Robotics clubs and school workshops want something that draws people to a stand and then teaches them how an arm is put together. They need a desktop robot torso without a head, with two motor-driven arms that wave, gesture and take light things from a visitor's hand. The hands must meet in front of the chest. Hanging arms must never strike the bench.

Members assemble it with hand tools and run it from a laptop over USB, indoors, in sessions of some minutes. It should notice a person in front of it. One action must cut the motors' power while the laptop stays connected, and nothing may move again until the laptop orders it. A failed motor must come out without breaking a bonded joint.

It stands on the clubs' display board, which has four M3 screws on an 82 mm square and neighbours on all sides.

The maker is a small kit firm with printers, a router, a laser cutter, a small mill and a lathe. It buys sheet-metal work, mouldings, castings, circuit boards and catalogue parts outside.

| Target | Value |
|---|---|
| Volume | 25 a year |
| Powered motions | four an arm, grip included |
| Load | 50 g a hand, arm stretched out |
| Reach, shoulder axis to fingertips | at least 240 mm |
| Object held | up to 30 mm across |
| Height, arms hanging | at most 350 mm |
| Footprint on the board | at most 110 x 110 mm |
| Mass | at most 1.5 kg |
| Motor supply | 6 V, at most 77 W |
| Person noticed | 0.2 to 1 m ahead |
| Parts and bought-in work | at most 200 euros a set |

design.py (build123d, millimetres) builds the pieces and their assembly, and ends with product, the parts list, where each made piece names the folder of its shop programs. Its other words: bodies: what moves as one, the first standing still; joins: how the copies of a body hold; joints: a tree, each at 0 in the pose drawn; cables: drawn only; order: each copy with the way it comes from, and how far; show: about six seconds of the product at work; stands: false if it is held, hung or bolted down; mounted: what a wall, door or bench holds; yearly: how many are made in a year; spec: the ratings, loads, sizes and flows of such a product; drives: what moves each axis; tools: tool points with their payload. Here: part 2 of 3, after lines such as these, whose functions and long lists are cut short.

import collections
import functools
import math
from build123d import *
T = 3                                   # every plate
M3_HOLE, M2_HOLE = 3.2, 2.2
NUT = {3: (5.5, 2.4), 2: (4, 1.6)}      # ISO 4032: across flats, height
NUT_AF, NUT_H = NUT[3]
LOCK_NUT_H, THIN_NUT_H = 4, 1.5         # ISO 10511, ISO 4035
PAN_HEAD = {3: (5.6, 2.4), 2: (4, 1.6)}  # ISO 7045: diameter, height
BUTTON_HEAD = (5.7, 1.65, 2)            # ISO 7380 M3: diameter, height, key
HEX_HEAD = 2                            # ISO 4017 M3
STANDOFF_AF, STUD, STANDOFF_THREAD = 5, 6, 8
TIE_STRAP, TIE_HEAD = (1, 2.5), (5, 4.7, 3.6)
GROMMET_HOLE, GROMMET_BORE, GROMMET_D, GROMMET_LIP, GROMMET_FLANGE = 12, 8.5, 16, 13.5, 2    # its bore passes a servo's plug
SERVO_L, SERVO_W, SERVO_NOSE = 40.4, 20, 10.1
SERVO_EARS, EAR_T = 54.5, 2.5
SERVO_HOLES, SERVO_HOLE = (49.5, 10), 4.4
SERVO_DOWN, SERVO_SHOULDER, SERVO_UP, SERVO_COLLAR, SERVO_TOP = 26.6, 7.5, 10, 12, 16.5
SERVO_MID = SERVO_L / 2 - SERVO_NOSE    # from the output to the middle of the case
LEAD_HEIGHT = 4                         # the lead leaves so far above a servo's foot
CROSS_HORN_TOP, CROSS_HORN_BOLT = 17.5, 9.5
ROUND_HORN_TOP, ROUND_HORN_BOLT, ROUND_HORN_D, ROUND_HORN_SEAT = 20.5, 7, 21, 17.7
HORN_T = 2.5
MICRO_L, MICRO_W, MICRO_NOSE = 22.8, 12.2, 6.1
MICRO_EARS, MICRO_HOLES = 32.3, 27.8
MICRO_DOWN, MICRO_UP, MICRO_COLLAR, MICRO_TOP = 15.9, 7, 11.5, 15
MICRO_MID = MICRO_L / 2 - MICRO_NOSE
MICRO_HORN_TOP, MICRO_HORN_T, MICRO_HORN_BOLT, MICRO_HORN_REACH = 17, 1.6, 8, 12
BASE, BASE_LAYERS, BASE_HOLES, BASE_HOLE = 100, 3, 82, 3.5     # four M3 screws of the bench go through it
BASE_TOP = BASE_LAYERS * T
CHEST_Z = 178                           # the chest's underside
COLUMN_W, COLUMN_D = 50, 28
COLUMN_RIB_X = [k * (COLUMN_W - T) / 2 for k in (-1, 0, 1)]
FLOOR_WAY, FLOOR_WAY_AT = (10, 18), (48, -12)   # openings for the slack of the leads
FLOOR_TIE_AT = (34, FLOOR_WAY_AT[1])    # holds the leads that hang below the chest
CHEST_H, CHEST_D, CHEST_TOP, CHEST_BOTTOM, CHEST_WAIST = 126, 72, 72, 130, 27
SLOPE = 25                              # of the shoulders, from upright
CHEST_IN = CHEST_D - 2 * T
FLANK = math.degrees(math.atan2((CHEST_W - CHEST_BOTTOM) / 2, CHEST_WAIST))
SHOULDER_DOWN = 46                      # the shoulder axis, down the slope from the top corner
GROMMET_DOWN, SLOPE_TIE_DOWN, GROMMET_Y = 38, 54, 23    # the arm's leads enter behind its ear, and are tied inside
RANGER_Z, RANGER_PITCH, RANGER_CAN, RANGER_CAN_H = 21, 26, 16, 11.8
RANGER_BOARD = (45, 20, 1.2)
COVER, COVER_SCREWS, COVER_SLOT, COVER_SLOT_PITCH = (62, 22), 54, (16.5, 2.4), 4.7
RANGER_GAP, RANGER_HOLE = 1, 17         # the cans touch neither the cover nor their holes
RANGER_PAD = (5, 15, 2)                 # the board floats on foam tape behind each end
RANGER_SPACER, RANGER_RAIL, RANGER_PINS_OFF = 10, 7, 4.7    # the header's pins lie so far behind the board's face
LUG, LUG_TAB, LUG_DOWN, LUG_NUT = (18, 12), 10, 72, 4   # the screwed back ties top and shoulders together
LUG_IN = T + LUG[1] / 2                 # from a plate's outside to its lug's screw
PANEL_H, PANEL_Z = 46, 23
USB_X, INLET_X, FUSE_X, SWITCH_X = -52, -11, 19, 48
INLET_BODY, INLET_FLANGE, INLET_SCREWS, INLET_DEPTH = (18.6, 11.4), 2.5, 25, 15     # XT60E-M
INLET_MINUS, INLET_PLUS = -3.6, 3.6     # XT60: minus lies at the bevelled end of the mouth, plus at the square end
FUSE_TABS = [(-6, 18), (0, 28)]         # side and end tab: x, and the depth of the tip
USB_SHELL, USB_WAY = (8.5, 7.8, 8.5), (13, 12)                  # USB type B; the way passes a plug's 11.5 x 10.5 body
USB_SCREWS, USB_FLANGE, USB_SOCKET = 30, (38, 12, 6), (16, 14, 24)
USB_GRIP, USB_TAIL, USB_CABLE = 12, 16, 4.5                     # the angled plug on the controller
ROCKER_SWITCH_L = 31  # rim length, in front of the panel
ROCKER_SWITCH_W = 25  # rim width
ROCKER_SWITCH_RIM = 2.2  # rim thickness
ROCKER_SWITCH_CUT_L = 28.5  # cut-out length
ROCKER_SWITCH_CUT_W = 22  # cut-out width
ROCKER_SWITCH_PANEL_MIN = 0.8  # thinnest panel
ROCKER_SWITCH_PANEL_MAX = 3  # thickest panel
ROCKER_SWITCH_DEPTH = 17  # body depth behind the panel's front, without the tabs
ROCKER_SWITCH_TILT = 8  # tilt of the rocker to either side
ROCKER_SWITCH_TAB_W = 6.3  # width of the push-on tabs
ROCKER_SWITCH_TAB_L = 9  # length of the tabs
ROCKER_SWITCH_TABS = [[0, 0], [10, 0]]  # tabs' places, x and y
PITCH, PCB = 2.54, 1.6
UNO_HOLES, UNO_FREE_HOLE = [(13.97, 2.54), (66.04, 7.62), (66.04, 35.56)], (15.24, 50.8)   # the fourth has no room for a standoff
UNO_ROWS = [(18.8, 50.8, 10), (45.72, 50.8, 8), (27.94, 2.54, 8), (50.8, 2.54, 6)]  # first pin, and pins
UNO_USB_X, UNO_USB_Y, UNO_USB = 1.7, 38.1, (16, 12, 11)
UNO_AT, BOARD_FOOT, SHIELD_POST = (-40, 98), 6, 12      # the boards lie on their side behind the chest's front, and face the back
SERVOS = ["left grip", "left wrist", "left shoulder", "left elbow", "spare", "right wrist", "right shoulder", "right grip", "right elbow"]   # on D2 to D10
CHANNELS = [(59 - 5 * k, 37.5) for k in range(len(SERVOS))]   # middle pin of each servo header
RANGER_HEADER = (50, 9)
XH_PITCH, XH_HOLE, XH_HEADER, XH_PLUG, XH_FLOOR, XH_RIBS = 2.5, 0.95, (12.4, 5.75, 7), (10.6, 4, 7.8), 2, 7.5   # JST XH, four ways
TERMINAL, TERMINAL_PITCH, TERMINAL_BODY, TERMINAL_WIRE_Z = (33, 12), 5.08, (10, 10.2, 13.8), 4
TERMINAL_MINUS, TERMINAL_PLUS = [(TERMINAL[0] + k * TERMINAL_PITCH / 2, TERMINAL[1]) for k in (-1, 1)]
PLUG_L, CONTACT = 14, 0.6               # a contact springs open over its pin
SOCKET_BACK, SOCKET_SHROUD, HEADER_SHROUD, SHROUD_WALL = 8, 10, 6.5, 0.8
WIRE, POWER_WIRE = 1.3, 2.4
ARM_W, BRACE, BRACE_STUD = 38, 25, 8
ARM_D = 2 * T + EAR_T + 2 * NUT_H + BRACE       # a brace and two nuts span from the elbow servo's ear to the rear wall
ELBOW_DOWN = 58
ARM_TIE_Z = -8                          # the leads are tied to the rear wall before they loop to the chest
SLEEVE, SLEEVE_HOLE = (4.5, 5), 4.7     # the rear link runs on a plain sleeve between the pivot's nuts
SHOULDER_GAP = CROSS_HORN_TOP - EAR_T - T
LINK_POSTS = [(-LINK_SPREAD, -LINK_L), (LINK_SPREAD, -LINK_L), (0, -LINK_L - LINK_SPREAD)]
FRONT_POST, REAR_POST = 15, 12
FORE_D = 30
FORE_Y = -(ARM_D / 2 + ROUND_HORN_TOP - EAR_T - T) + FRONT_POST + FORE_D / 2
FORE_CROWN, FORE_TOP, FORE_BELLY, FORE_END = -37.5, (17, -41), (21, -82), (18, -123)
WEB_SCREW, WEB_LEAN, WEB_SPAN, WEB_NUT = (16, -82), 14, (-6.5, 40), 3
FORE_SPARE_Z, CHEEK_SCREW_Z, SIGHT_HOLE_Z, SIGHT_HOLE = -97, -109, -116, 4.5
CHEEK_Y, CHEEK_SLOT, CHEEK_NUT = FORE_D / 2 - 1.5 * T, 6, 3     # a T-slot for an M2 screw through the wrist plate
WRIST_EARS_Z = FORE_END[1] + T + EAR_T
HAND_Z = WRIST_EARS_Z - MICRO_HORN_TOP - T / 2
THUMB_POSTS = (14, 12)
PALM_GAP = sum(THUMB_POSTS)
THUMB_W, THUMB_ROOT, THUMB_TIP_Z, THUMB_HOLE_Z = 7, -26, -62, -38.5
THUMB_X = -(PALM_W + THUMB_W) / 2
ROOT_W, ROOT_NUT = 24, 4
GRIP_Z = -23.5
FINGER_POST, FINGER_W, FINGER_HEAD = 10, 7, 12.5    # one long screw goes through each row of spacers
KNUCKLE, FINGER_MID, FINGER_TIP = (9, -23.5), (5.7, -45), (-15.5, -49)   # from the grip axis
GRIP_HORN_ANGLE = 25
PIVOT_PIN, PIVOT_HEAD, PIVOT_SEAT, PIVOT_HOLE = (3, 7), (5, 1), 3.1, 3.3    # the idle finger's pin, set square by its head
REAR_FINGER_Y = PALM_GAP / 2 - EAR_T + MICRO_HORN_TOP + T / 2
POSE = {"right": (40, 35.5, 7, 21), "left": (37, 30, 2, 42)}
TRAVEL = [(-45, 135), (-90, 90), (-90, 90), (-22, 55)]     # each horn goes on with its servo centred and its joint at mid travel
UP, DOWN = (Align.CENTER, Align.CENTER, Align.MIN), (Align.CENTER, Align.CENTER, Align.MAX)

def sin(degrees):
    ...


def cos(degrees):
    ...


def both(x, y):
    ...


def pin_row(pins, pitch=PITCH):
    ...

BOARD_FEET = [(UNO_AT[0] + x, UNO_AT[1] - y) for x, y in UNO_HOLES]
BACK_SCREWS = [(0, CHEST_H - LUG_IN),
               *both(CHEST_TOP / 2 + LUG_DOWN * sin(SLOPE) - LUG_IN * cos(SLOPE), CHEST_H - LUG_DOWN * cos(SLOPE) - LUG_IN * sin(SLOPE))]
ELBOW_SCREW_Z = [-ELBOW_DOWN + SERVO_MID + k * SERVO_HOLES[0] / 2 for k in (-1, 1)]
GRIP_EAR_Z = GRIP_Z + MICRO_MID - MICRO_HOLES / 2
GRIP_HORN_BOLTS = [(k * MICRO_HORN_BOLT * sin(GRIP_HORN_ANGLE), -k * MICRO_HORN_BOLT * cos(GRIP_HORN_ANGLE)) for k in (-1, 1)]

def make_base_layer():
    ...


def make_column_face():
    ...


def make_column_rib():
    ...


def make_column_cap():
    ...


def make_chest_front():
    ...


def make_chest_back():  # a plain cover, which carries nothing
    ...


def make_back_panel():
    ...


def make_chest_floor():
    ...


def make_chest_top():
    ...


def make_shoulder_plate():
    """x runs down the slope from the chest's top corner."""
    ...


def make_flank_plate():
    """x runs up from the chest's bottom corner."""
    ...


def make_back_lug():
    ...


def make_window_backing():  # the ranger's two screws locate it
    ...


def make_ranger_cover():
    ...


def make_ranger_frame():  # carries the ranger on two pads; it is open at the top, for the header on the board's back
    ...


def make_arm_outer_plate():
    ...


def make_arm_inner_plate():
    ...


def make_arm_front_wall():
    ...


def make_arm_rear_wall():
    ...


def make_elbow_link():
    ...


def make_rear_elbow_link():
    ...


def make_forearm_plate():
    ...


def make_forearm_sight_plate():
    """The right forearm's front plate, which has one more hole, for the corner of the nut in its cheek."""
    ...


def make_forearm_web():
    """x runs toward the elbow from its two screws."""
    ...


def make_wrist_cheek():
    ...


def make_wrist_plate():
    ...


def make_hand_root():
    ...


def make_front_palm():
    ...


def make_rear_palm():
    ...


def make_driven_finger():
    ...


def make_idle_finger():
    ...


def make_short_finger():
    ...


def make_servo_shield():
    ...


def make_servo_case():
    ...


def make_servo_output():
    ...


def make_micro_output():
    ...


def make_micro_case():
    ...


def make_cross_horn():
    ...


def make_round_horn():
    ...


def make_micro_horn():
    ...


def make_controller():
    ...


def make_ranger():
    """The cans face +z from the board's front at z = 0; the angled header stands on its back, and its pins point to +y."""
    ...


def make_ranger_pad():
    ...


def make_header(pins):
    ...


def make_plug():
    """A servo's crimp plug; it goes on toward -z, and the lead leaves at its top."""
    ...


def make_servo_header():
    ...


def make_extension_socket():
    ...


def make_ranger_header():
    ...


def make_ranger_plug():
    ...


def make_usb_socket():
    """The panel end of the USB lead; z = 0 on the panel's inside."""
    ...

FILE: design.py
def make_usb_plug():
    """z = 0 at the mouth of the controller's socket; the cable leaves toward +x."""
    with BuildPart() as plug:
        Box(USB_SHELL[0] + 0.02, USB_SHELL[1] + 0.02, USB_SHELL[2], align=DOWN)
        chamfer(plug.edges().group_by(Axis.Z)[0], 0.5)
        with BuildSketch():
            RectangleRounded(11.5, 10.5, 2)
        extrude(amount=USB_GRIP)
        with BuildSketch(Plane.YZ), Locations((0, USB_GRIP / 2)):
            Circle(USB_CABLE / 2 + 1.5)
        extrude(amount=USB_TAIL)
    return plug.part


def make_grommet():
    """z = 0 on the plate's outside; its tapered lip is pushed through."""
    with BuildPart() as grommet:
        Cylinder(GROMMET_D / 2, GROMMET_FLANGE, align=UP)
        fillet(grommet.edges().filter_by(GeomType.CIRCLE), 0.8)
        Cylinder(GROMMET_HOLE / 2, T, align=DOWN)
        with Locations((0, 0, -T)):
            Cone(GROMMET_HOLE / 2 - 0.5, GROMMET_LIP / 2, GROMMET_FLANGE, align=DOWN)
        Hole(GROMMET_BORE / 2)
        fillet(grommet.edges().filter_by(GeomType.CIRCLE).filter_by(lambda e: abs(e.radius - GROMMET_BORE / 2) < 0.01), 0.4)
    return grommet.part


def make_cable_tie(leads):
    """Drawn tight through a plate under z = 0, round so many flat leads that run along y on top of it; the tail is cut off."""
    strap, top = TIE_STRAP[0], leads * WIRE
    with BuildPart() as tie:
        with BuildSketch(Plane.XZ), Locations((0, (top - T) / 2)):
            RectangleRounded(3 * WIRE + 2 * strap, top + T + 2 * strap, strap)
            RectangleRounded(3 * WIRE, top + T, 0.2, mode=Mode.SUBTRACT)
        extrude(amount=TIE_STRAP[1] / 2, both=True)
        with Locations((0, 0, top)):
            Box(*TIE_HEAD, align=UP)
    return tie.part


def make_rocker_switch_housing():
    with BuildPart() as housing:
        with Locations((0, 0, ROCKER_SWITCH_RIM / 2)):
            Box(ROCKER_SWITCH_L, ROCKER_SWITCH_W, ROCKER_SWITCH_RIM)
        fillet(housing.edges().filter_by(Axis.Z), 1)
        chamfer(housing.faces().sort_by(Axis.Z)[-1].edges(), 0.5)
        with Locations((0, 0, -ROCKER_SWITCH_DEPTH / 2)):
            Box(ROCKER_SWITCH_CUT_L - 0.3, ROCKER_SWITCH_CUT_W - 0.3, ROCKER_SWITCH_DEPTH)
        with BuildSketch(Plane.XZ):  # snap wedges at both ends; their slopes take every panel thickness
            end = ROCKER_SWITCH_CUT_L / 2 - 0.2
            Polygon((end, -ROCKER_SWITCH_PANEL_MIN), (end + 0.75, -ROCKER_SWITCH_PANEL_MAX - 0.4), (end, -ROCKER_SWITCH_DEPTH * 0.65), align=None)
            mirror(about=Plane.YZ)
        extrude(amount=ROCKER_SWITCH_CUT_W * 0.22, both=True)
        with Locations((0, 0, -2.5 - ROCKER_SWITCH_L / 10)):  # well for the rocker
            Box(ROCKER_SWITCH_CUT_L - 2.3, ROCKER_SWITCH_CUT_W - 1.7, ROCKER_SWITCH_L, align=(Align.CENTER, Align.CENTER, Align.MIN), mode=Mode.SUBTRACT)
        with Locations(Location((0, 0, ROCKER_SWITCH_RIM / 2), (90, 0, 0))):
            Cylinder(0.65, ROCKER_SWITCH_CUT_W - 0.8, mode=Mode.SUBTRACT)  # the rocker's pivots snap in here
        with Locations(*[(x, y, -ROCKER_SWITCH_DEPTH - ROCKER_SWITCH_TAB_L / 2) for x, y in ROCKER_SWITCH_TABS]):
            Box(0.8, ROCKER_SWITCH_TAB_W, ROCKER_SWITCH_TAB_L)
        with Locations(*[Location((x, y, -ROCKER_SWITCH_DEPTH - ROCKER_SWITCH_TAB_L * 0.6), (0, 90, 0)) for x, y in ROCKER_SWITCH_TABS]):
            Cylinder(ROCKER_SWITCH_TAB_W / 7, 2, mode=Mode.SUBTRACT)
    return housing.part


def make_rocker_switch_rocker():
    r, slope = ROCKER_SWITCH_CUT_L / 2 - 1.3, math.tan(math.radians(ROCKER_SWITCH_TILT))
    top = ROCKER_SWITCH_RIM / 2 + 0.3  # height of the V's bottom above the pivot
    with BuildPart() as level:
        with BuildSketch(Plane.XZ):
            Circle(r)
            Polygon((0, top), (r, top + r * slope), (r, -2), (-r, -2), (-r, top + r * slope), align=None, mode=Mode.INTERSECT)
        extrude(amount=ROCKER_SWITCH_CUT_W / 2 - 1, both=True)
        with Locations(Location((0, 0, 0), (90, 0, 0))):
            Cylinder(0.6, ROCKER_SWITCH_CUT_W - 0.9)
        with BuildSketch(Plane(Location((0.55 * r, 0, top + 0.55 * r * slope), (0, -ROCKER_SWITCH_TILT, 0)))):
            Rectangle(r * 0.4, 0.6)  # I: on
        extrude(amount=-0.2, mode=Mode.SUBTRACT)
        with BuildSketch(Plane(Location((-0.55 * r, 0, top + 0.55 * r * slope), (0, ROCKER_SWITCH_TILT, 0)))):
            Circle(r * 0.2)  # O: off
            Circle(r * 0.2 - 0.5, mode=Mode.SUBTRACT)
        extrude(amount=-0.2, mode=Mode.SUBTRACT)
    with BuildPart() as rocker:
        with Locations(Location((0, 0, ROCKER_SWITCH_RIM / 2), (0, -ROCKER_SWITCH_TILT, 0))):
            add(level.part)
    return rocker.part


# ================================================================ bought fasteners
def make_screw(d, length):
    head, height = PAN_HEAD[d]
    with BuildPart() as screw:
        with BuildSketch(Plane.XZ):
            with BuildLine():
                Polyline((0.28 * head, height), (0, height), (0, -length), (0.38 * d, -length), (d / 2, 0.12 * d - length),
                         (d / 2, 0), (head / 2, 0), (head / 2, 0.45 * height))
                SagittaArc((head / 2, 0.45 * height), (0.28 * head, height), -0.1 * height)
            make_face()
        revolve(axis=Axis.Z)
        for plane in (Plane.XZ, Plane.YZ):  # cross recess
            with BuildSketch(plane):
                Polygon((-0.55 * d, height + 0.1), (-0.15 * d, 0.25 * height), (0.15 * d, 0.25 * height), (0.55 * d, height + 0.1), align=None)
            extrude(amount=0.11 * d, both=True, mode=Mode.SUBTRACT)
    return screw.part


def make_nut(d, locking=False, thin=False):
    flats, height = NUT[d][0], THIN_NUT_H if thin else NUT[d][1]
    with BuildPart() as nut:
        Cylinder(0.59 * flats, height, align=UP)
        chamfer(nut.edges().filter_by(GeomType.CIRCLE), 0.085 * flats)
        with BuildSketch():
            RegularPolygon(flats / 2, 6, major_radius=False)
        extrude(amount=height, mode=Mode.INTERSECT)
        if locking:
            with Locations((0, 0, height)):
                Cone(2.6, 2.2, LOCK_NUT_H - height, align=UP)
        Hole(d / 2)
    return nut.part


def make_button_screw(length):
    head, height, key = BUTTON_HEAD
    with BuildPart() as screw:
        with BuildSketch(Plane.XZ):
            with BuildLine():
                Polyline((0.25 * head, height), (0, height), (0, -length), (1.15, -length), (1.5, 0.35 - length), (1.5, 0), (head / 2, 0), (head / 2, 0.3))
                SagittaArc((head / 2, 0.3), (0.25 * head, height), -0.15)
            make_face()
        revolve(axis=Axis.Z)
        with BuildSketch(Plane.XY.offset(height)):
            RegularPolygon(key / 2, 6, major_radius=False)
        extrude(amount=-1.1, mode=Mode.SUBTRACT)
    return screw.part


def make_hexagon_bolt(length):
    with BuildPart() as bolt:
        Cylinder(0.59 * NUT_AF, HEX_HEAD, align=UP)
        chamfer(bolt.edges().filter_by(GeomType.CIRCLE), 0.085 * NUT_AF)
        with BuildSketch():
            RegularPolygon(NUT_AF / 2, 6, major_radius=False)
        extrude(amount=HEX_HEAD, mode=Mode.INTERSECT)
        Cylinder(1.5, length, align=DOWN)
        chamfer(bolt.edges().group_by(Axis.Z)[0], 0.35)
    return bolt.part


def make_pivot_pin():
    with BuildPart() as pin:
        Cylinder(PIVOT_HEAD[0] / 2, PIVOT_HEAD[1], align=UP)
        Cylinder(PIVOT_PIN[0] / 2, PIVOT_PIN[1], align=DOWN)
        chamfer(pin.edges().group_by(Axis.Z)[0], 0.3)
    return pin.part


def make_pivot_sleeve():
    with BuildPart() as sleeve:
        Cylinder(SLEEVE[0] / 2, SLEEVE[1], align=UP)
        chamfer(sleeve.edges().filter_by(GeomType.CIRCLE), 0.15)
        Hole(M3_HOLE / 2)
    return sleeve.part


def make_standoff(length, stud):
    """The stud points to -z; one without a stud is tapped right through."""
    with BuildPart() as standoff:
        with BuildSketch():
            RegularPolygon(STANDOFF_AF / 2, 6, major_radius=False)
        extrude(amount=length)
        with Locations((0, 0, length)):
            Cylinder(1.5, STANDOFF_THREAD if stud else length, align=DOWN, mode=Mode.SUBTRACT)
        if stud:
            Cylinder(1.5, stud, align=DOWN)
            chamfer(standoff.edges().group_by(Axis.Z)[0], 0.3)
    return standoff.part


def make_spacer(length):
    with BuildPart() as spacer:
        Cylinder(3, length, align=UP)
        Hole(M3_HOLE / 2)
    return spacer.part


# ================================================================ placing
X, Y, Z = Vector(1, 0, 0), Vector(0, 1, 0), Vector(0, 0, 1)
PLACES, BODIES, JOINS, JOINTS, DRIVES, TOOLS, CABLES = {}, {"torso": []}, [], [], [], [], []


class Frame:
    """A link's own axes. On the robot's right (side -1) x is mirrored, so that both arms are placed by the same lines."""

    def __init__(self, place, body, side=1):
        self.place, self.body, self.side = place, body, side

    def point(self, x, y, z):
        return (self.place * Pos(self.side * x, y, z)).position

    def way(self, direction):
        return self.point(*direction) - self.point(0, 0, 0)

    def onward(self, shift, turn=(0, 0, 0), body=None):
        return Frame(self.place * Pos(self.side * shift[0], *shift[1:]) * Rot(turn[0], self.side * turn[1], self.side * turn[2]), body or self.body, self.side)

    def keep(self, piece, place):
        PLACES.setdefault(piece, []).append(place)
        copy = f"{piece}-{len(PLACES[piece])}"
        BODIES.setdefault(self.body, []).append(copy)
        return copy

    def put(self, piece, at, z, x=None):
        x = x or (X if abs(z.X) < 0.5 else Y)
        return self.keep(piece, Location(Plane(self.point(*at), self.way(x), self.way(z))))

    def plate(self, piece, at, x, y):
        """A plate whose middle plane goes through at."""
        x, y = self.way(x), self.way(y)
        return self.keep(piece, Location(Plane(self.point(*at), x, x.cross(y))) * Pos(0, 0, -T / 2))

    def step(self, copies, way, travel=20):
        return {"put": copies if isinstance(copies, list) else [copies], "from": list(self.way(way)), "travel": travel}

    def screw(self, piece, at, out):
        """The step that drives a screw whose head bears at that place."""
        return self.step(self.put(piece, at, out), out, 30)

    def nut(self, piece, at, out, corner=None):
        return self.step(self.put(piece, at, out, corner), out, 12)

    def bolt(self, screw, nut, at, out, grip, corner=None):
        return [self.screw(screw, at, out), self.nut(nut, Vector(at) - out * grip, -out, corner)]

    def tie(self, piece, at, out, along, plate):
        """The step that closes a cable tie through a plate, round leads that run along its face."""
        tie = self.put(piece, at, out, along.cross(out))
        join("tie", tie, plate)
        return {"put": [tie], "in_place": "tied"}


def first(*copies):
    return {"put": list(copies)}


def group(name, *steps):
    return {"group": name, "steps": list(steps)}


def join(kind, one, *others):
    JOINS.extend([one, other, kind] for other in others)


def back_lug(frame, at, inward, plate):
    """A lug cemented into a plate, with its nut fixed by a drop of epoxy so that it stays when the back is off. Returns their steps."""
    lug = frame.plate("Back lug", Vector(at) + Y * CHEST_IN / 2, -Y, inward)
    nut = frame.put("Nut M3", Vector(at) + Y * (CHEST_IN / 2 - LUG_NUT), -Y, inward.cross(Y))
    join("glue", lug, plate, nut)
    return [frame.step(lug, inward), frame.step(nut, inward.cross(Y), 10)]


def axis(name, parent, child, way, case, output, number, standard):
    """A servo-driven hinge at the origin of child; its range is counted from the pose as drawn."""
    drawn = POSE[name.split()[0]][number]
    JOINTS.append({"name": name, "type": "hinge", "on": parent.body, "moves": child.body, "at": list(child.point(0, 0, 0)),
                   "axis": list(child.way(way) * child.side), "range": [end - drawn for end in TRAVEL[number]]})
    # peak is the stall torque at 6 V, rated is half of it, and the speed is that without load
    rating = {"rated": 0.54, "peak": 1.08, "speed": 430} if standard else {"rated": 0.09, "peak": 0.18, "speed": 600}
    DRIVES.append({"joint": name, "by": [case, output], **rating})


# ---------------------------------------------------------------- base, column and chest
world = Frame(Location(), "torso")
chest = world.onward((0, 0, CHEST_Z))
layers = [world.plate("Base layer", (0, 0, (k + 0.5) * T), X, Y) for k in range(BASE_LAYERS)]
faces = [world.plate("Column face", (0, k * (COLUMN_D - T) / 2, BASE_TOP), X, Z) for k in (1, -1)]
ribs = [world.plate("Column rib", (x, 0, BASE_TOP), Y, Z) for x in COLUMN_RIB_X]
cap = chest.plate("Column cap", (0, 0, -T / 2), X, Y)
floor = chest.plate("Chest floor", (0, 0, T / 2), X, Y)
top = chest.plate("Chest top", (0, 0, CHEST_H - T / 2), X, Y)
front = chest.plate("Chest front", (0, -(CHEST_D - T) / 2, 0), X, Z)
back, panel = [chest.plate(piece, (0, (CHEST_D - T) / 2, 0), X, Z) for piece in ("Chest back", "Back panel")]
backing = chest.plate("Window backing", (0, -(CHEST_IN - T) / 2, 0), X, Z)
join("glue", layers[1], layers[0], layers[2])
for face in faces:
    join("glue", face, *ribs, layers[2], cap)
for rib in ribs:
    join("glue", rib, layers[2], cap)
join("glue", floor, cap, front, panel)
join("glue", front, top, backing)

# ---------------------------------------------------------------- the ranger and the boards, behind the front
ranger_y = -CHEST_D / 2 + RANGER_GAP + RANGER_CAN_H
frame_y = -CHEST_IN / 2 + T + RANGER_SPACER
ranger = chest.put("Ultrasonic ranger", (0, ranger_y, RANGER_Z), -Y, X)
ranger_frame = chest.plate("Ranger frame", (0, frame_y + T / 2, RANGER_Z), X, Z)
pads = [chest.put("Ranger pad", (x, frame_y, z), -Y, X) for x, z in both((RANGER_BOARD[0] - RANGER_PAD[0]) / 2, RANGER_Z)]
join("glue", ranger_frame, *pads)
join("glue", ranger, *pads)

feet = [chest.put("Board foot", (x, -CHEST_IN / 2, z), Y, Z) for x, z in BOARD_FEET]
join("glue", backing, *feet)  # epoxy
uno = Frame(Location(Plane(chest.point(UNO_AT[0], -CHEST_IN / 2 + BOARD_FOOT, UNO_AT[1]), X, Y)), "torso")
shield = uno.onward((0, 0, PCB + SHIELD_POST))
usb_mouth = Vector(UNO_USB_X - UNO_USB[0] / 2, UNO_USB_Y, PCB + UNO_USB[2] / 2)
controller = uno.put("Controller", (0, 0, 0), Z)
usb_plug = uno.put("USB plug", usb_mouth, -X, Y)
board = shield.put("Servo shield", (0, 0, 0), Z)
stack = [shield.put(f"Header 1x{pins}", (x + (pins - 1) * PITCH / 2, y, 0), -Z) for x, y, pins in UNO_ROWS]
headers = [shield.put("Header 1x3", (*at, PCB), Z, Y) for at in CHANNELS] + [shield.put("Header 1x4", (*RANGER_HEADER, PCB), Z)]
plugs = [shield.put("Servo plug", (*at, PCB + PITCH), Z, Y) for at in CHANNELS] + [shield.put("Four-way plug", (*RANGER_HEADER, PCB + XH_FLOOR), Z)]
terminal = shield.put("Supply terminal", (*TERMINAL, PCB), Z, -Y)
join("solder", board, terminal, *stack, *headers)
join("press", controller, usb_plug, *stack)
for plug, header in zip(plugs, headers):
    join("press", plug, header)

ranger_screws = both(COVER_SCREWS / 2, RANGER_Z)
ORDER = [
    group("column", first(faces[0]), world.step(ribs, -Y), world.step(faces[1], -Y)),
    group("stand", first("@column"), *[world.step(layer, -Z) for layer in reversed(layers)]),  # the column's tabs line each layer up as it is cemented
    first("@stand"), world.step(cap, Z), world.step(floor, Z),
    group("ranger", first(ranger_frame), chest.step(pads, -Y), chest.step(ranger, -Y)),
    group("shield", first(board), shield.step(stack, -Z), shield.step(headers, Z), shield.step(terminal, Z)),
    group("chest front", first(front), chest.step(chest.plate("Ranger cover", (0, -(CHEST_D + T) / 2, RANGER_Z), X, Z), -Y),
          *[chest.screw("Screw M3x25", (x, -CHEST_D / 2 - T, z), -Y) for x, z in ranger_screws],
          chest.step(backing, Y, 30), chest.step(feet, Y),
          chest.step([chest.put(f"Spacer {RANGER_SPACER}", (x, frame_y, z), -Y) for x, z in ranger_screws], Y, 30),
          chest.step("@ranger", Y, 30),
          *[chest.nut("Nut M3", (x, frame_y + T, z), Y) for x, z in ranger_screws],
          uno.step(controller, Z), uno.step(usb_plug, -X, 40),
          *[uno.step(uno.put("Board standoff", (*at, PCB), Z, Y), Z) for at in UNO_HOLES],
          shield.step("@shield", Z),
          *[shield.screw("Screw M3x6", (*at, PCB), Z) for at in UNO_HOLES]),
    chest.step("@chest front", -Y, 80),
    group("chest top", first(top), *back_lug(chest, (0, 0, CHEST_H - LUG_IN), -Z, top)),
    chest.step("@chest top", Y, 80),
]

# ---------------------------------------------------------------- the back panel, with the inlet, the fuse, the switch and the USB socket
usb, inlet, fuse, switch = [Frame(Location(Plane(chest.point(x, CHEST_D / 2, PANEL_Z), X, Y)), "torso") for x in (USB_X, INLET_X, FUSE_X, SWITCH_X)]
switch_parts = [switch.put("Stop switch housing", (0, 0, 0), Z), Frame(switch.place, "rocker").put("Stop switch rocker", (0, 0, 0), Z)]
join("snap", switch_parts[0], panel)
JOINTS.append({"name": "stop switch", "type": "hinge", "on": "torso", "moves": "rocker", "at": list(switch.point(0, 0, ROCKER_SWITCH_RIM / 2)),
               "axis": list(switch.way(Y)), "range": [0, 2 * ROCKER_SWITCH_TILT], "holds_by": switch_parts})
PANEL_ORDER = [
    group("back panel", first(panel), fuse.step(fuse.put("Fuse holder", (0, 0, 0), Z), Z, 35), {**fuse.nut("Fuse holder nut", (0, 0, -T), -Z), "travel": 30},
          switch.step(switch_parts, Z, 35), inlet.step(inlet.put("Supply inlet", (0, 0, 0), Z), Z),
          *[step for x, y in both(INLET_SCREWS / 2, 0) for step in inlet.bolt("Screw M3x8", "Nut M3", (x, y, -T), -Z, INLET_FLANGE + T)],
          usb.step(usb.put("USB socket", (0, 0, -T), Z), -Z, 30), *[usb.screw("Screw M3x8", (x, y, 0), Z) for x, y in both(USB_SCREWS / 2, 0)]),
    chest.step("@back panel", Y, 50),
]


# ---------------------------------------------------------------- the arms
def place_upper_arm(name, upper, fore, horn):
    """The box with the elbow servo in it; its rear wall is only screwed on, so that the servo comes out. Returns its groups, the step that ties its leads, and the servo's case and output."""
    mid, face = ARM_W / 2, ARM_D / 2
    ears = -face + T + EAR_T
    walls = [upper.plate(piece, (mid, k * (face - T / 2), 0), X, Z) for piece, k in (("Arm front wall", -1), ("Arm rear wall", 1))]
    plates = [upper.plate(piece, (x, 0, 0), Y, Z) for piece, x in (("Arm inner plate", T / 2), ("Arm outer plate", ARM_W - T / 2))]
    join("glue", walls[0], *plates)
    case = upper.put("Standard servo case", (mid, ears, -ELBOW_DOWN), -Y, -Z)
    output = fore.put("Standard servo output", (0, ears - FORE_Y, 0), -Y, X)
    inner, outer = mid - SERVO_HOLES[1] / 2, mid + SERVO_HOLES[1] / 2
    shoulder = face - T - NUT_H  # of the braces
    steps = [
        group(f"{name} rear wall", first(walls[1]), *upper.bolt("Hexagon bolt M3x16", "Nut M3", (mid, face - T, -ELBOW_DOWN), -Y, T)),
        group(f"{name} inner plate", first(plates[0]), upper.step(horn, -X),
              *[step for y in (-CROSS_HORN_BOLT, CROSS_HORN_BOLT) for step in upper.bolt("Screw M3x10", "Nut M3", (-HORN_T, y, 0), -X, HORN_T + T)]),
        *[group(f"{name} {which} brace", first(upper.put("Brace standoff", (outer, shoulder, z), -Y)), upper.nut("Nylon nut M3", (outer, shoulder, z), Y))
          for which, z in zip(("lower", "upper"), ELBOW_SCREW_Z)],
        group(f"{name} upper arm", first(walls[0]), upper.step([case, output], Y, 30),
              *[step for z in ELBOW_SCREW_Z for step in upper.bolt("Screw M3x14", "Nut M3", (outer, -face, z), -Y, T + EAR_T)],
              *upper.bolt("Screw M3x16", "Nut M3", (inner, -face, ELBOW_SCREW_Z[0]), -Y, T + EAR_T),
              upper.step(f"@{name} lower brace", Y), upper.step(f"@{name} upper brace", Y),
              upper.step(f"@{name} inner plate", -X), upper.step(plates[1], X), upper.step(f"@{name} rear wall", Y),
              *[upper.nut("Nylon nut M3", (outer, face, z), Y) for z in ELBOW_SCREW_Z]),
    ]
    return steps, upper.tie("Cable tie", (mid, face - T, ARM_TIE_Z), -Y, Z, walls[1]), case, output


def place_forearm(name, fore, hand):
    """Two sides on the wrist bracket and the web. Returns the steps so far, and the wrist servo's case and output."""
    half, steps = FORE_D / 2, []
    end = fore.plate("Wrist plate", (0, 0, FORE_END[1] + T / 2), X, Y)
    for k, which, post in ((-1, "front", FRONT_POST), (1, "rear", REAR_POST)):
        out, turned = Y * k, (name, which) == ("right", "front")  # on that side the cheek's screw is put in from inside
        plate = fore.plate("Forearm sight plate" if turned else "Forearm plate", (0, k * (half - T / 2), 0), X, Z)
        cheek = fore.plate("Wrist cheek", (0, k * CHEEK_Y, FORE_END[1]), X, Z)
        join("glue", cheek, plate, end)
        steps.append(group(
            f"{name} {which} side", first(plate), fore.step(cheek, -out),
            *(fore.bolt("Screw M3x8", "Thin nut M3", (0, k * (half - 2 * T), CHEEK_SCREW_Z), -out, 2 * T) if turned else
              fore.bolt("Screw M3x8", "Thin nut M3", (0, k * half, CHEEK_SCREW_Z), out, 2 * T)),
            *([fore.step(fore.put("Nut M2", (0, -CHEEK_Y, FORE_END[1] + T + CHEEK_NUT), Z, Y), Y)] if turned else []),
            *fore.bolt("Screw M3x8", "Nut M3", (-WEB_SCREW[0], k * half, WEB_SCREW[1]), out, T),
            *[step for x, z in LINK_POSTS for step in (fore.step(fore.put(f"Standoff {post}", (x, k * half, z), out), out),
                                                       fore.nut("Nylon nut M3", (x, k * (half - T), z), -out, Z))]))
    case = fore.put("Micro servo case", (-MICRO_MID, 0, WRIST_EARS_Z), -Z, -X)
    output = hand.put("Micro servo output", (0, 0, WRIST_EARS_Z - HAND_Z), -Z, X)
    web = fore.onward((WEB_SCREW[0], 0, WEB_SCREW[1]), (0, -WEB_LEAN, 0))
    steps += [
        group(f"{name} wrist", first(end), fore.step([case, output], Z),
              *[step for x, y in both(MICRO_HOLES / 2, 0) for step in fore.bolt("Screw M2x12", "Nut M2", (x, y, FORE_END[1]), -Z, T + EAR_T, Y)]),
        group(f"{name} web", first(web.plate("Forearm web", (0, 0, 0), Z, Y)),
              web.step([web.put("Nut M3", (0, k * (half - T - WEB_NUT), 0), Y * -k, X) for k in (-1, 1)], X)),
    ]
    closing = [first(f"@{name} rear side"), fore.step(f"@{name} wrist", -Y, 30), fore.step(f"@{name} web", -Y, 30), fore.step(f"@{name} front side", -Y),
               *[fore.screw("Screw M3x10", (WEB_SCREW[0], k * half, WEB_SCREW[1]), Y * k) for k in (-1, 1)]]
    if name == "right":
        closing.append(fore.screw("Screw M2x8", (0, -CHEEK_Y, FORE_END[1]), -Z))
    return steps, closing, case, output

def place_hand(name, hand, fingers):
    """Returns the groups built aside, the steps that put the hand on the wrist, and the grip servo's case and output."""
    half = PALM_GAP / 2
    ears = half - EAR_T
    root = hand.plate("Hand root", (0, 0, 0), X, Y)
    wrist_horn = hand.put("Micro horn", (0, 0, WRIST_EARS_Z - HAND_Z), -Z, X)
    palms = [hand.plate(piece, (0, k * (half + T / 2), 0), X, Z) for piece, k in (("Front palm", -1), ("Rear palm", 1))]
    case = hand.put("Micro servo case", (0, ears, GRIP_Z), Y, -Z)
    along = Vector(sin(GRIP_HORN_ANGLE), 0, -cos(GRIP_HORN_ANGLE))
    output, horn = [fingers.put(piece, (0, ears, 0), Y, along) for piece in ("Micro servo output", "Micro horn")]
    planes = [REAR_FINGER_Y - k * (FINGER_POST + T) for k in range(4)]
    row = [fingers.plate(piece, (0, y, 0), X, Z) for piece, y in zip(("Driven finger", "Short finger", "Short finger", "Idle finger"), planes)]
    pin = fingers.put("Pivot pin", (0, planes[3] + T / 2, 0), Y)
    join("glue", pin, row[3])  # epoxy
    aside = [
        group(f"{name} hand root", first(root), hand.step(wrist_horn, Z),
              *[step for x, y in both(MICRO_HORN_BOLT, 0) for step in hand.bolt("Screw M2x8", "Nut M2", (x, y, T / 2 + MICRO_HORN_T), Z, T + MICRO_HORN_T, Y)],
              hand.step([hand.put("Nut M3", (0, k * (half - ROOT_NUT), 0), Y * -k, Z) for k in (-1, 1)], -Z)),
        group(f"{name} rear palm", first(palms[1]), hand.step([case, output], -Y),
              *hand.bolt("Screw M2x8", "Nut M2", (0, ears, GRIP_EAR_Z), -Y, T + EAR_T),  # the window takes the torque; the other ear lies under the root's nut
              hand.screw("Nylon screw M3x10", (THUMB_X, half + T, THUMB_TIP_Z), Y),
              hand.step(hand.put(f"Standoff {THUMB_POSTS[0]}", (THUMB_X, half - THUMB_POSTS[0], THUMB_TIP_Z), Y, Z), -Y),
              hand.step(hand.put(f"Standoff {THUMB_POSTS[1]}", (THUMB_X, -half, THUMB_TIP_Z), Y, Z), -Y)),
        group(f"{name} driven finger", first(row[0]), fingers.step(horn, -Y),
              *[step for x, z in GRIP_HORN_BOLTS for step in fingers.bolt("Screw M2x8", "Nut M2", (x, planes[0] - T / 2 - MICRO_HORN_T, z), -Y, T + MICRO_HORN_T)]),
        group(f"{name} idle finger", first(row[3]), fingers.step(pin, Y)),
    ]
    # the palms' screws are driven to 0.06 N m only, which acrylic bears for good; their patches keep them there
    steps = [hand.step(f"@{name} hand root", -Z), hand.screw("Screw M2x6", (0, 0, T / 2), -Z),
             hand.step(f"@{name} rear palm", Y, 40), hand.screw("Locking screw M3x10", (0, half + T, 0), Y),
             fingers.step(f"@{name} driven finger", Y), fingers.screw("Screw M2x6", (0, planes[0] - T / 2, 0), Y),
             *[{**fingers.screw("Nylon screw M3x45", (x, planes[0] + T / 2, z), Y), "travel": 60} for x, z in (KNUCKLE, FINGER_TIP)]]
    for y, finger in zip(planes[1:], (row[1], row[2], f"@{name} idle finger")):
        steps += [fingers.step(fingers.put("Finger spacer", (x, y + T / 2, z), Y), -Y, 60) for x, z in (KNUCKLE, FINGER_TIP)]
        steps.append(fingers.step(finger, -Y, 60))
    steps += [*[fingers.nut("Nylon nut M3", (x, planes[3] - T / 2, z), -Y) for x, z in (KNUCKLE, FINGER_TIP)],
              hand.step(palms[0], -Y), hand.screw("Locking screw M3x10", (0, -half - T, 0), -Y), hand.nut("Nylon nut M3", (THUMB_X, -half - T, THUMB_TIP_Z), -Y)]
    return aside, steps, case, output


def place_links(name, upper, fore):
    """The steps that hang the forearm on the upper arm."""
    horn_face, rear_face = -FORE_D / 2 - FRONT_POST, FORE_D / 2 + REAR_POST
    horn = fore.put("Round horn", (0, horn_face + ROUND_HORN_TOP, 0), -Y, X)
    links = [fore.plate(piece, (0, y, 0), X, Z) for piece, y in (("Elbow link", horn_face - T / 2), ("Rear elbow link", rear_face + T / 2))]
    sleeve_at = Vector(ARM_W / 2, ARM_D / 2 + NUT_H, -ELBOW_DOWN)
    bolts = both(ROUND_HORN_BOLT, 0)
    bolted = [fore.step(links[0], -Y),
              *[fore.screw("Screw M3x16" if name == "right" else "Screw M3x12", (x, horn_face + HORN_T, z), Y) for x, z in bolts],
              *[fore.nut("Nylon nut M3", (x, horn_face - T - k * NUT_H, z), -Y, Z) for k in (0, 1) for x, z in bolts]]
    if name == "right":  # the horn's screw goes through the link as well
        captive, driven = [], [fore.screw("Horn screw M3x12", (0, horn_face - T, 0), -Y)]
    else:  # it lies captive under the link, and a 2 mm key through the link's middle hole draws the horn onto the spline
        captive, driven = [fore.screw("Captive horn screw", (0, horn_face + ROUND_HORN_TOP - ROUND_HORN_SEAT, 0), -Y)], []
    return group(f"{name} front link", first(horn), *captive, *bolted), [
        first(f"@{name} upper arm"), fore.step(f"@{name} front link", -Y), *driven, fore.step(f"@{name} forearm", Y, 70),
        *[fore.screw("Nylon screw M3x10", (x, horn_face - T, z), -Y) for x, z in LINK_POSTS],
        upper.step(upper.put("Pivot sleeve", sleeve_at, Y), Y),
        fore.step(links[1], Y), *[fore.screw("Nylon screw M3x10", (x, rear_face + T, z), Y) for x, z in LINK_POSTS],
        # the lock nut clamps the sleeve and leaves the link free, while a flat spanner holds the nut under it
        upper.nut("Lock nut M3", sleeve_at + Y * SLEEVE[1], Y)]


ARMS, ARM_ORDER, TIES = {}, [], []
for name, side in (("right", -1), ("left", 1)):
    swing, bend, roll, spread = POSE[name]
    half_chest = Frame(chest.place, "torso", side)
    slope = half_chest.onward((CHEST_TOP / 2, 0, CHEST_H), (0, -SLOPE, 0))
    flank = half_chest.onward((CHEST_BOTTOM / 2, 0, 0), (0, FLANK, 0))
    upper = slope.onward((SHOULDER_GAP, 0, -SHOULDER_DOWN), (-swing, 0, 0), f"{name} upper arm")
    fore = upper.onward((ARM_W / 2, FORE_Y, -ELBOW_DOWN), (0, bend, 0), f"{name} forearm")
    hand = fore.onward((-MICRO_MID, 0, HAND_Z), (0, 0, roll), f"{name} hand")
    fingers = hand.onward((0, 0, GRIP_Z), (0, -spread, 0), f"{name} fingers")
    ARMS[name] = slope, upper, fore, hand

    shoulder_plate = slope.plate("Shoulder plate", (-T / 2, 0, 0), -Z, Y)
    flank_plate = flank.plate("Flank plate", (-T / 2, 0, 0), Z, Y)
    grommet = slope.put("Grommet", (0, GROMMET_Y, -GROMMET_DOWN), X)
    for end_plate in (front, panel):
        join("glue", end_plate, shoulder_plate, flank_plate)
    join("snap", grommet, shoulder_plate)
    case = slope.put("Standard servo case", (-T - EAR_T, 0, -SHOULDER_DOWN), X, Z)
    output, horn = [upper.put(piece, (-CROSS_HORN_TOP, 0, 0), X, Y) for piece in ("Standard servo output", "Cross horn")]
    ORDER += [
        flank.step(flank_plate, Y, 80),
        group(f"{name} shoulder", first(shoulder_plate), slope.step(grommet, X), *back_lug(slope, (-LUG_IN, 0, -LUG_DOWN), -X, shoulder_plate),
              slope.step([case, output], -X, 30),
              *[step for y in (-1, 1) for z in (-1, 1) for step in slope.bolt(
                  "Screw M3x10", "Nut M3", (0, y * SERVO_HOLES[1] / 2, -SHOULDER_DOWN - SERVO_MID + z * SERVO_HOLES[0] / 2), X, T + EAR_T)]),
        slope.step(f"@{name} shoulder", Y, 80),
    ]
    axis(f"{name} shoulder", slope, upper, -X, case, output, 0, True)
    upper_steps, arm_tie, case, output = place_upper_arm(name, upper, fore, horn)
    axis(f"{name} elbow", upper, fore, Y, case, output, 1, True)
    fore_aside, fore_steps, case, output = place_forearm(name, fore, hand)
    axis(f"{name} wrist", fore, hand, Z, case, output, 2, False)
    hand_aside, hand_steps, case, output = place_hand(name, hand, fingers)
    axis(f"{name} grip", hand, fingers, -Y, case, output, 3, False)
    TOOLS.append({"on": f"Front palm-{len(PLACES['Front palm'])}", "at": list(hand.point(-5, 0, -58)), "payload_kg": 0.05})
    horn_aside, link_steps = place_links(name, upper, fore)
    ARM_ORDER += [*upper_steps, *fore_aside, *hand_aside, group(f"{name} forearm", *fore_steps, *hand_steps), horn_aside,
                  group(f"{name} arm", *link_steps, arm_tie), upper.step(f"@{name} arm", X, 120),
                  {**upper.screw("Locking screw M3x10", (T, 0, 0), X), "travel": 50}]
    TIES.append(slope.tie("Cable tie" if name == "right" else "Narrow cable tie", (-T, GROMMET_Y, -SLOPE_TIE_DOWN), -X, Z, shoulder_plate))
ORDER += PANEL_ORDER + ARM_ORDER + TIES + [chest.tie("Cable tie", (*FLOOR_TIE_AT, T), Z, X, floor)]

# ---------------------------------------------------------------- leads
SERVO_LEAD = ("#7a4028 plastic", "#e8401e plastic", "#ff9430 plastic")                  # ground, supply, signal
RANGER_LEAD = ("#c8321e plastic", "#e0c020 plastic", "#2a8a3a plastic", "black plastic")  # 5 V, trigger, echo, ground
UP_TO_PLUG = [(0, 9, -16), (0, 14, -7), (0, 8, -0.3)]
Stop = collections.namedtuple("Stop", "body point way across", defaults=(None, None))


def via(frame, *points, across=None):
    return [Stop(frame.body, frame.point(*point), None, None if across is None else frame.way(across)) for point in points]


def held(frame, at, way, across, length=1):
    """Two stops between which a lead runs straight and lies along across: at its ends, in a grommet or under a tie."""
    return [Stop(frame.body, frame.point(*(Vector(at) + way * k)), frame.way(way), frame.way(across)) for k in (0, length)]


def course(stops, keyed=False):
    """Fills in how a flat lead heads and lies at every stop. Between held stops it twists evenly, and by the shorter way unless both ends are keyed."""
    chords = [(b.point - a.point).normalized() for a, b in zip(stops, stops[1:])]
    ways = [(chords[k - 1] + chords[k]).normalized() if stop.way is None else stop.way for k, stop in enumerate(stops)]
    flats, last = [stops[0].across], 0
    for k, (stop, way) in enumerate(zip(stops[1:], ways[1:]), 1):
        flats.append((flats[-1] - way * flats[-1].dot(way)).normalized())
        if stop.across is not None:
            twist = math.degrees(math.atan2(flats[k].cross(stop.across).dot(way), flats[k].dot(stop.across)))
            if not keyed or k < len(stops) - 2:
                twist = (twist + 90) % 180 - 90
            for j in range(last + 1, k + 1):
                flats[j] = flats[j].rotate(Axis((0, 0, 0), ways[j]), twist * (j - last) / (k - last))
            last = k
    side = math.copysign(1, flats[-1].dot(stops[-1].across))
    return [stop._replace(way=way, across=flat * side) for stop, way, flat in zip(stops, ways, flats)]


def bundle(stops, count=3):
    """The stops of so many flat leads that lie on each other along one way."""
    return [[stop._replace(point=stop.point + stop.way.cross(stop.across) * off) for stop in course(stops)] for off in pin_row(count, WIRE)]


def lead(stops, cores=SERVO_LEAD, d=WIRE, from_plug=False):
    """A flat lead through the stops, core by core; it fans out into its plug."""
    stops = course(stops, from_plug)
    pitches = [PITCH if from_plug else d] * 2 + [d] * (len(stops) - 4) + [PITCH] * 2
    for aside, finish in zip(pin_row(len(cores), 1), cores):
        through = [[stop.body, list(stop.point + stop.across * pitch * aside), list(stop.way)] for stop, pitch in zip(stops, pitches)]
        CABLES.append({"d": d, "finish": finish, "through": through})


def into_plug(servo, *points):
    """Into a servo's plug on the shield, by points in the chest that are counted from the plug's top."""
    at = Vector(*CHANNELS[SERVOS.index(servo)], PCB + PITCH + PLUG_L)
    return via(world, *[shield.point(*at) + point for point in points]) + held(shield, at + Z, -Z, Y)


def service_loop(slope, upper, count):
    """From the tie in the upper arm, in a free loop behind the shoulder, through the grommet and under the tie in the chest.
    Tied at both ends, the leads only bend: the shoulder's whole swing needs 65 mm between tie and grommet, and they have 90."""
    under = -T - count * WIRE / 2
    return bundle(held(upper, (ARM_W / 2, ARM_D / 2 - T - count * WIRE / 2, ARM_TIE_Z - 2), Z, X, 8)
                  + via(upper, (19, 19, 5), (18, 32, 8))
                  + via(slope, (24, 46, -60), (13, 47, -48), (8.5, 36, -40), (6.5, 27, -38))
                  + held(slope, (0, GROMMET_Y, -GROMMET_DOWN), -X, Y, T)
                  + via(slope, (-8.5, GROMMET_Y, -GROMMET_DOWN - 6))
                  + held(slope, (under, GROMMET_Y, 1 - SLOPE_TIE_DOWN), -Z, Y, 3)
                  + held(slope, (-13, GROMMET_Y, -SLOPE_TIE_DOWN - 9), -X, Y), count)


def elbow_lead(upper):
    foot = -ARM_D / 2 + T + EAR_T + SERVO_DOWN - LEAD_HEIGHT
    return (held(upper, (ARM_W / 2, foot, -ELBOW_DOWN - SERVO_NOSE), -Z, X, 2)
            + via(upper, (15, 6, -78), (8, -4, -75)) + held(upper, (6, -8, -64), Z, Y, 30) + via(upper, (10, -1, -24), (16, 9, -17)))


def wrist_lead(fore):
    return held(fore, (-MICRO_L / 2, 0, WRIST_EARS_Z + MICRO_DOWN - LEAD_HEIGHT), -X, Y, 2)


def grip_lead(hand):
    return held(hand, (0, PALM_GAP / 2 - EAR_T - MICRO_DOWN + LEAD_HEIGHT, GRIP_Z - MICRO_NOSE), -Z, X)


def fold(fore, y, start, step):
    """Two bends between the forearm's plates, which pay out 45 mm to the elbow."""
    top, bottom = -70, -86
    return (held(fore, (start, y, top - 3), Z, Y, 3) + via(fore, (start + step, y, top + abs(step)))
            + held(fore, (start + 2 * step, y, top), -Z, Y, top - bottom) + via(fore, (start + 3 * step, y, bottom - abs(step)))
            + held(fore, (start + 4 * step, y, bottom), Z, Y, 22))


def inner_lane(upper):
    return held(upper, (6, 4, -68), Z, Y, 34) + via(upper, (10, 9, -23), (16.5, 14, -16))


def outer_lane(upper):
    return via(upper, (32, -5, -66), (32, 2, -34), (30.5, 8, -22), (24, 12, -16.5))


# three leads hang below the chest; they come up through the floor's left opening and are tied to the floor
floor_leads = bundle(held(chest, (FLOOR_WAY_AT[0] + 2, FLOOR_WAY_AT[1], -4), Z, Y, 4) + via(chest, (45.5, FLOOR_WAY_AT[1], 6.5))
                     + held(chest, (FLOOR_TIE_AT[0] + 3, FLOOR_TIE_AT[1], T + 1.5 * WIRE), -X, Y, 7)
                     + via(chest, (18, -11, 9)) + held(chest, (10, -7, 22), Z, Y, 2))

# both shoulders
for name, side in (("right", -1), ("left", 1)):
    slope = ARMS[name][0]
    lead(held(slope, (-T - EAR_T - SERVO_DOWN + LEAD_HEIGHT, 0, SERVO_NOSE - SHOULDER_DOWN), Z, Y) + via(chest, (side * 22, 5, 90), (side * 21, 15, 89))
         + into_plug(f"{name} shoulder", (side * 5, 16, 17), (side * 2, 15, 7), (0, 8, 0.5)))

# right elbow, grip and wrist
slope, upper, fore, hand = ARMS["right"]
loops = service_loop(slope, upper, 3)
lead(elbow_lead(upper) + loops[0] + into_plug("right elbow", (-8, 13, 0)))
lead(grip_lead(hand) + via(hand, (8, -2, -37), (20, -2, -30)) + via(fore, (41, 0, -150), (47, 0, -135), (36, 0, -116), across=X)
     + via(fore, (19, -2, -97), (7, -4, -86)) + fold(fore, -4.5, 4, -4.5) + via(fore, (-4, -3, -44)) + via(upper, (16, -6, -85), (28, -7, -78)) + outer_lane(upper)
     + loops[1] + into_plug("right grip", (-15, 19, 0), (-4, 12, 0)))
lead(wrist_lead(fore) + via(fore, (-19, 1, -98), (-14, 3, -84)) + fold(fore, 4, -14, 4.5) + via(fore, (-5, 4, -42)) + via(upper, (4, 5, -83)) + inner_lane(upper)
     + loops[2] + via(chest, (-43, 28, 62.5), (-38, 29, 56), (-37, 25, 46), (-39, 12, 34), (-43, -3, 18), (-47, -10, 6), (-47, -12, -4))
     + via(world, (-38, 6, 150), (-16, 21, 124), (16, 23, 108)) + via(world, (40, 19, 122), (45, 2, 149), across=X)
     + floor_leads[2] + into_plug("right wrist", (7, -3, -24), *UP_TO_PLUG))

# the spare lead, with its loose plug
spare_at, spare_way = Vector(-131, 22, 164.5), Vector(-1, 0, 0.5).normalized()
spare = world.put("Servo plug", spare_at + spare_way * PLUG_L, -spare_way, Y)
ORDER.append(world.step(spare, Y, 40))
lead(held(world, spare_at, -spare_way, Y)
     + via(world, (-118, 23, 165), (-96, 25, 171), (-76, 27, 168), (-57, 28, 150), (-36, 28, 120), (-5, 28, 91),
           (23, 27, 74), (46, 25, 71), (64, 20, 81)) + via(world, (70, 14, 100), (65, 6, 124), (62, 0, 147), across=X) + via(world, (54, -6, 163))
     + floor_leads[1] + into_plug("spare", (6, -3, -24), *UP_TO_PLUG), from_plug=True)

# left wrist and grip
slope, upper, fore, hand = ARMS["left"]
loops = service_loop(slope, upper, 2)
lead(wrist_lead(fore) + via(fore, (-24, 0, -102), (-27, 2, -90), (-20, 4, -81)) + fold(fore, 4, -17, 4.5) + via(fore, (-8, 5, -42))
     + via(upper, (5, 5, -83)) + inner_lane(upper) + loops[0] + into_plug("left wrist", (18, 19, 0), (4, 13, 0)))
lead(grip_lead(hand) + via(hand, (-7, -2, -37), (-15, -3, -29), (-17, -5, -13)) + via(fore, (-23, -6, -132), (-21, -6, -112), (-15, -5, -94))
     + fold(fore, -4.5, -14, 4.5) + via(fore, (-1, -3, -42)) + via(upper, (22, -2, -86), (31, -3, -77)) + outer_lane(upper)
     + loops[1] + into_plug("left grip", (15, 15, 0), (4, 9, 0)))

inline_at, inline_way = Vector(107, 3, 166.5), Vector(1, 0.2, 0.3).normalized()
inline_across = inline_way.cross(Y).normalized()
socket = world.put("Extension socket", inline_at - inline_way * SOCKET_BACK, inline_way, inline_across)
plug = world.put("Servo plug", inline_at, inline_way, inline_across)
join("press", plug, socket)
ORDER += [group("left elbow plug", first(socket), world.step(plug, inline_way)), world.step("@left elbow plug", Y, 80)]
lead(elbow_lead(upper) + held(upper, (ARM_W / 2, ARM_D / 2 - T - 2.5 * WIRE, ARM_TIE_Z - 2), Z, X, 8) + via(upper, (20, 18, 8), (21, 33, 12))
     + via(slope, (30, 50, -72), (20, 46, -95)) + via(world, (134, 20, 192), (131, 9, 176))
     + held(world, inline_at + inline_way * (PLUG_L + 1), -inline_way, inline_across))
lead(held(world, inline_at - inline_way * SOCKET_BACK, -inline_way, inline_across) + via(world, (78, -4, 165), (58, -11, 165))
     + floor_leads[0] + into_plug("left elbow", (5, -3, -24), *UP_TO_PLUG), from_plug=True)

# the ranger: its lead is soldered and sleeved on the header's pins, with 5 V at +x, and goes round the boards
lead(held(chest, (0, ranger_y + RANGER_PINS_OFF, RANGER_Z + RANGER_BOARD[1] / 2 + 2), Z, -X)
     + via(chest, (8, -18, 40), (26, -18, 39), (36, -18, 52), (36, -18, 92), (28, -15, 106), (15, -4, 106), (10.5, 5, 99), (10, 4, 91))
     + held(shield, (*RANGER_HEADER, PCB + XH_FLOOR + XH_PLUG[2] + 1), -Z, X), RANGER_LEAD, from_plug=True)

# the USB lead, from the back panel to the controller
lead(held(usb, (0, 0, -T - USB_SOCKET[2]), -Z, X) + held(uno, usb_mouth + (-USB_GRIP / 2, USB_TAIL + 1, 0), -Y, X), ["black rubber"], USB_CABLE)

# the servo rail in 1.5 mm2 wire, soldered and sleeved on the panel: inlet to fuse, fuse to switch, switch to terminal, and the return
pole_minus, pole_plus = [held(shield, (x, y + TERMINAL_BODY[0] / 2 + 1, PCB + TERMINAL_WIRE_Z), -Y, X, 4) for x, y in (TERMINAL_MINUS, TERMINAL_PLUS)]
(side_x, side_depth), (end_x, end_depth) = FUSE_TABS
tab_in, tab_out = [Vector(x, y, -ROCKER_SWITCH_DEPTH - ROCKER_SWITCH_TAB_L) for x, y in ROCKER_SWITCH_TABS]
for finish, start, between, end in (
        ("#c8321e rubber", held(inlet, (INLET_PLUS, 0, -INLET_DEPTH), -Z, X), [(3, 7, 23)], held(fuse, (side_x, 0, -side_depth - 1), Z, X)),
        ("#c8321e rubber", held(fuse, (end_x, 0, -end_depth), -Z, X), [(33, -5, 23)], held(switch, tab_in - Z, Z, X)),
        ("#c8321e rubber", held(switch, tab_out, -Z, X), [(54, -2, 30), (42, 3, 37), (22, 22, 42), (3, 28, 54), (-4.5, 19, 68), (-4.5, 0.5, 68)], pole_plus),
        ("black rubber", held(inlet, (INLET_MINUS, 0, -INLET_DEPTH), -Z, X), [(-16, 11, 31), (-17, 17, 42), (-12, 28, 54), (-9.5, 19, 68), (-9.5, 0.5, 68)], pole_minus)):
    lead(start + via(chest, *between) + end, [finish], POWER_WIRE)

# last, with the whole back open: the plugs, and the cover
ORDER += [shield.step(plugs, Z, 50), chest.step(back, Y), *[chest.screw("Screw M3x12", (x, CHEST_D / 2, z), Y) for x, z in BACK_SCREWS]]


# ================================================================ the pieces
BLACK, GREY = "black plastic", "#b6bbc0 plastic"


def cut(make, finish):
    return make, {"folder": make.__name__[5:], "material": "acrylic", "finish": finish}


def bought(make, name, material, finish, grams, **more):
    return make, {"bought": name, "material": material, "finish": finish, "grams": grams, **more}


def thread(male, d, start, end, x=0):
    return {"male": male, "d": d, "pitch": {12: 1, 3: 0.5, 2: 0.4}[d], "from": [x, 0, start], "to": [x, 0, end]}


def steel_screw(d, length):
    return functools.partial(make_screw, d, length), {"bought": f"ISO7045 M{d}x{length}", "finish": "zinc steel"}


def patch_screw(make, head, length):
    return bought(functools.partial(make, length), f"{head} screw M3 x {length} with a nylon locking patch", "bolt steel 23MnB4", "zinc steel",
                  0.35 + 0.045 * length, threads=[thread(True, 3, 0, -length)])


def nylon_screw(length):
    return bought(functools.partial(make_screw, 3, length), f"nylon pan head screw M3 x {length}", "PA6", BLACK,
                  0.05 + 0.007 * length, threads=[thread(True, 3, 0, -length)])


def standoff(length, stud=STUD, kind="nylon", material="PA6", finish=BLACK, grams_a_mm=0.025):
    return bought(functools.partial(make_standoff, length, stud), f"{kind} male-female hexagon standoff M3 x {length} + {stud}, 5 across flats",
                  material, finish, grams_a_mm * length, threads=[thread(True, 3, 0, -stud), thread(False, 3, length, length - STANDOFF_THREAD)])


def post(length, kind, material, finish, grams):
    return bought(functools.partial(make_standoff, length, 0), f"{kind} hexagon standoff M3 x {length}, tapped through, 5 across flats",
                  material, finish, grams, threads=[thread(False, 3, 0, length)])


STANDARD_SERVO = "hobby servo standard 55 g, metal gears, two ball bearings, 1.08 N m at 6 V, 2.5 A stalled"
MICRO_SERVO = "hobby servo micro 9 g, plastic gears, 0.18 N m at 6 V, 0.7 A stalled"
STOP_SWITCH = "rectangular rocker switch 31 x 25, cut-out 28.5 x 22, 1-pole, 16 A"
PIECES = {
    "Base layer": cut(make_base_layer, BLACK),
    "Column face": cut(make_column_face, GREY),
    "Column rib": cut(make_column_rib, GREY),
    "Column cap": cut(make_column_cap, BLACK),
    "Chest front": cut(make_chest_front, BLACK),
    "Chest back": cut(make_chest_back, BLACK),
    "Back panel": cut(make_back_panel, BLACK),
    "Chest floor": cut(make_chest_floor, BLACK),
    "Chest top": cut(make_chest_top, BLACK),
    "Shoulder plate": cut(make_shoulder_plate, BLACK),
    "Flank plate": cut(make_flank_plate, BLACK),
    "Back lug": cut(make_back_lug, BLACK),
    "Window backing": cut(make_window_backing, GREY),
    "Ranger cover": cut(make_ranger_cover, BLACK),
    "Ranger frame": cut(make_ranger_frame, BLACK),
    "Arm outer plate": cut(make_arm_outer_plate, GREY),
    "Arm inner plate": cut(make_arm_inner_plate, GREY),
    "Arm front wall": cut(make_arm_front_wall, GREY),
    "Arm rear wall": cut(make_arm_rear_wall, GREY),
    "Elbow link": cut(make_elbow_link, BLACK),
    "Rear elbow link": cut(make_rear_elbow_link, BLACK),
    "Forearm plate": cut(make_forearm_plate, GREY),
    "Forearm sight plate": cut(make_forearm_sight_plate, GREY),
    "Forearm web": cut(make_forearm_web, GREY),
    "Wrist cheek": cut(make_wrist_cheek, BLACK),
    "Wrist plate": cut(make_wrist_plate, BLACK),
    "Hand root": cut(make_hand_root, BLACK),
    "Front palm": cut(make_front_palm, BLACK),
    "Rear palm": cut(make_rear_palm, BLACK),
    "Driven finger": cut(make_driven_finger, GREY),
    "Idle finger": cut(make_idle_finger, GREY),
    "Short finger": cut(make_short_finger, GREY),
    "Servo shield": (make_servo_shield, {"folder": "servo_shield", "material": "FR4", "finish": "green plastic"}),
    "Standard servo case": bought(make_servo_case, STANDARD_SERVO, "PA6-GF30", BLACK, 53),
    "Standard servo output": bought(make_servo_output, STANDARD_SERVO, "brass", "brass", 2, threads=[thread(False, 3, SERVO_TOP, SERVO_TOP - 6.5)]),
    "Micro servo case": bought(make_micro_case, MICRO_SERVO, "PC", "#1c3fb4 plastic", 8.7),
    "Micro servo output": bought(make_micro_output, MICRO_SERVO, "acetal (POM)", "white plastic", 0.3, threads=[thread(False, 2, MICRO_TOP, MICRO_TOP - 5.5)]),
    # The horns come with the servos; the holes for their bolts are drilled out at assembly
    "Cross horn": bought(make_cross_horn, "cross horn for a 25-tooth spline", "PA6", BLACK, 1.1),
    "Round horn": bought(make_round_horn, "round horn 21 mm for a 25-tooth spline", "PA6", BLACK, 1),
    "Micro horn": bought(make_micro_horn, "two-arm horn for a 21-tooth spline", "PA6", "white plastic", 0.3),
    "Controller": bought(make_controller, "UNO R3 controller board, ATmega328P, 5 V from USB", "FR4", "#0b3446 plastic", 25),
    "Ultrasonic ranger": bought(make_ranger, "HC-SR04 ultrasonic ranger, 5 V 15 mA", "FR4", "aluminium", 8.5),
    "Ranger pad": bought(make_ranger_pad, "double-sided foam tape 5 x 2, 15 long", "foam", "black rubber", 0.03),
    **{f"Header 1x{pins}": bought(functools.partial(make_header, pins), f"break-away pin strip, {pins} pins at 2.54 mm, 3 A", "brass", BLACK, 0.06 * pins)
       for pins in (6, 8, 10)},
    "Header 1x3": bought(make_servo_header, "shrouded header for a JR servo plug, 3 pins at 2.54 mm, keyed, 3 A", "brass", BLACK, 0.4),
    "Header 1x4": bought(make_ranger_header, "JST B4B-XH-A shrouded header, 4 pins at 2.5 mm, keyed, 3 A", "brass", "white plastic", 0.5),
    "Servo plug": bought(make_plug, "three-way JR servo plug, 2.54 mm pitch, keyed by two bevels, 3 A", "PA6", BLACK, 0.4),
    "Four-way plug": bought(make_ranger_plug, "JST XHP-4 crimp plug, 2.5 mm pitch, keyed by two ribs, 3 A", "PA6", "white plastic", 0.4),
    "Extension socket": bought(make_extension_socket, "three-way shrouded socket of a JR servo extension lead, keyed, 3 A", "PA6", BLACK, 0.7),
    "USB plug": bought(make_usb_plug, "angled USB-B plug, moulded on a panel extension lead", "PVC", BLACK, 5),
    "USB socket": bought(make_usb_socket, "USB-B panel socket with two M3 inserts, moulded on its extension lead", "PVC", BLACK, 9,
                         threads=[thread(False, 3, 0, -USB_FLANGE[2], x) for x, y in both(USB_SCREWS / 2, 0)]),
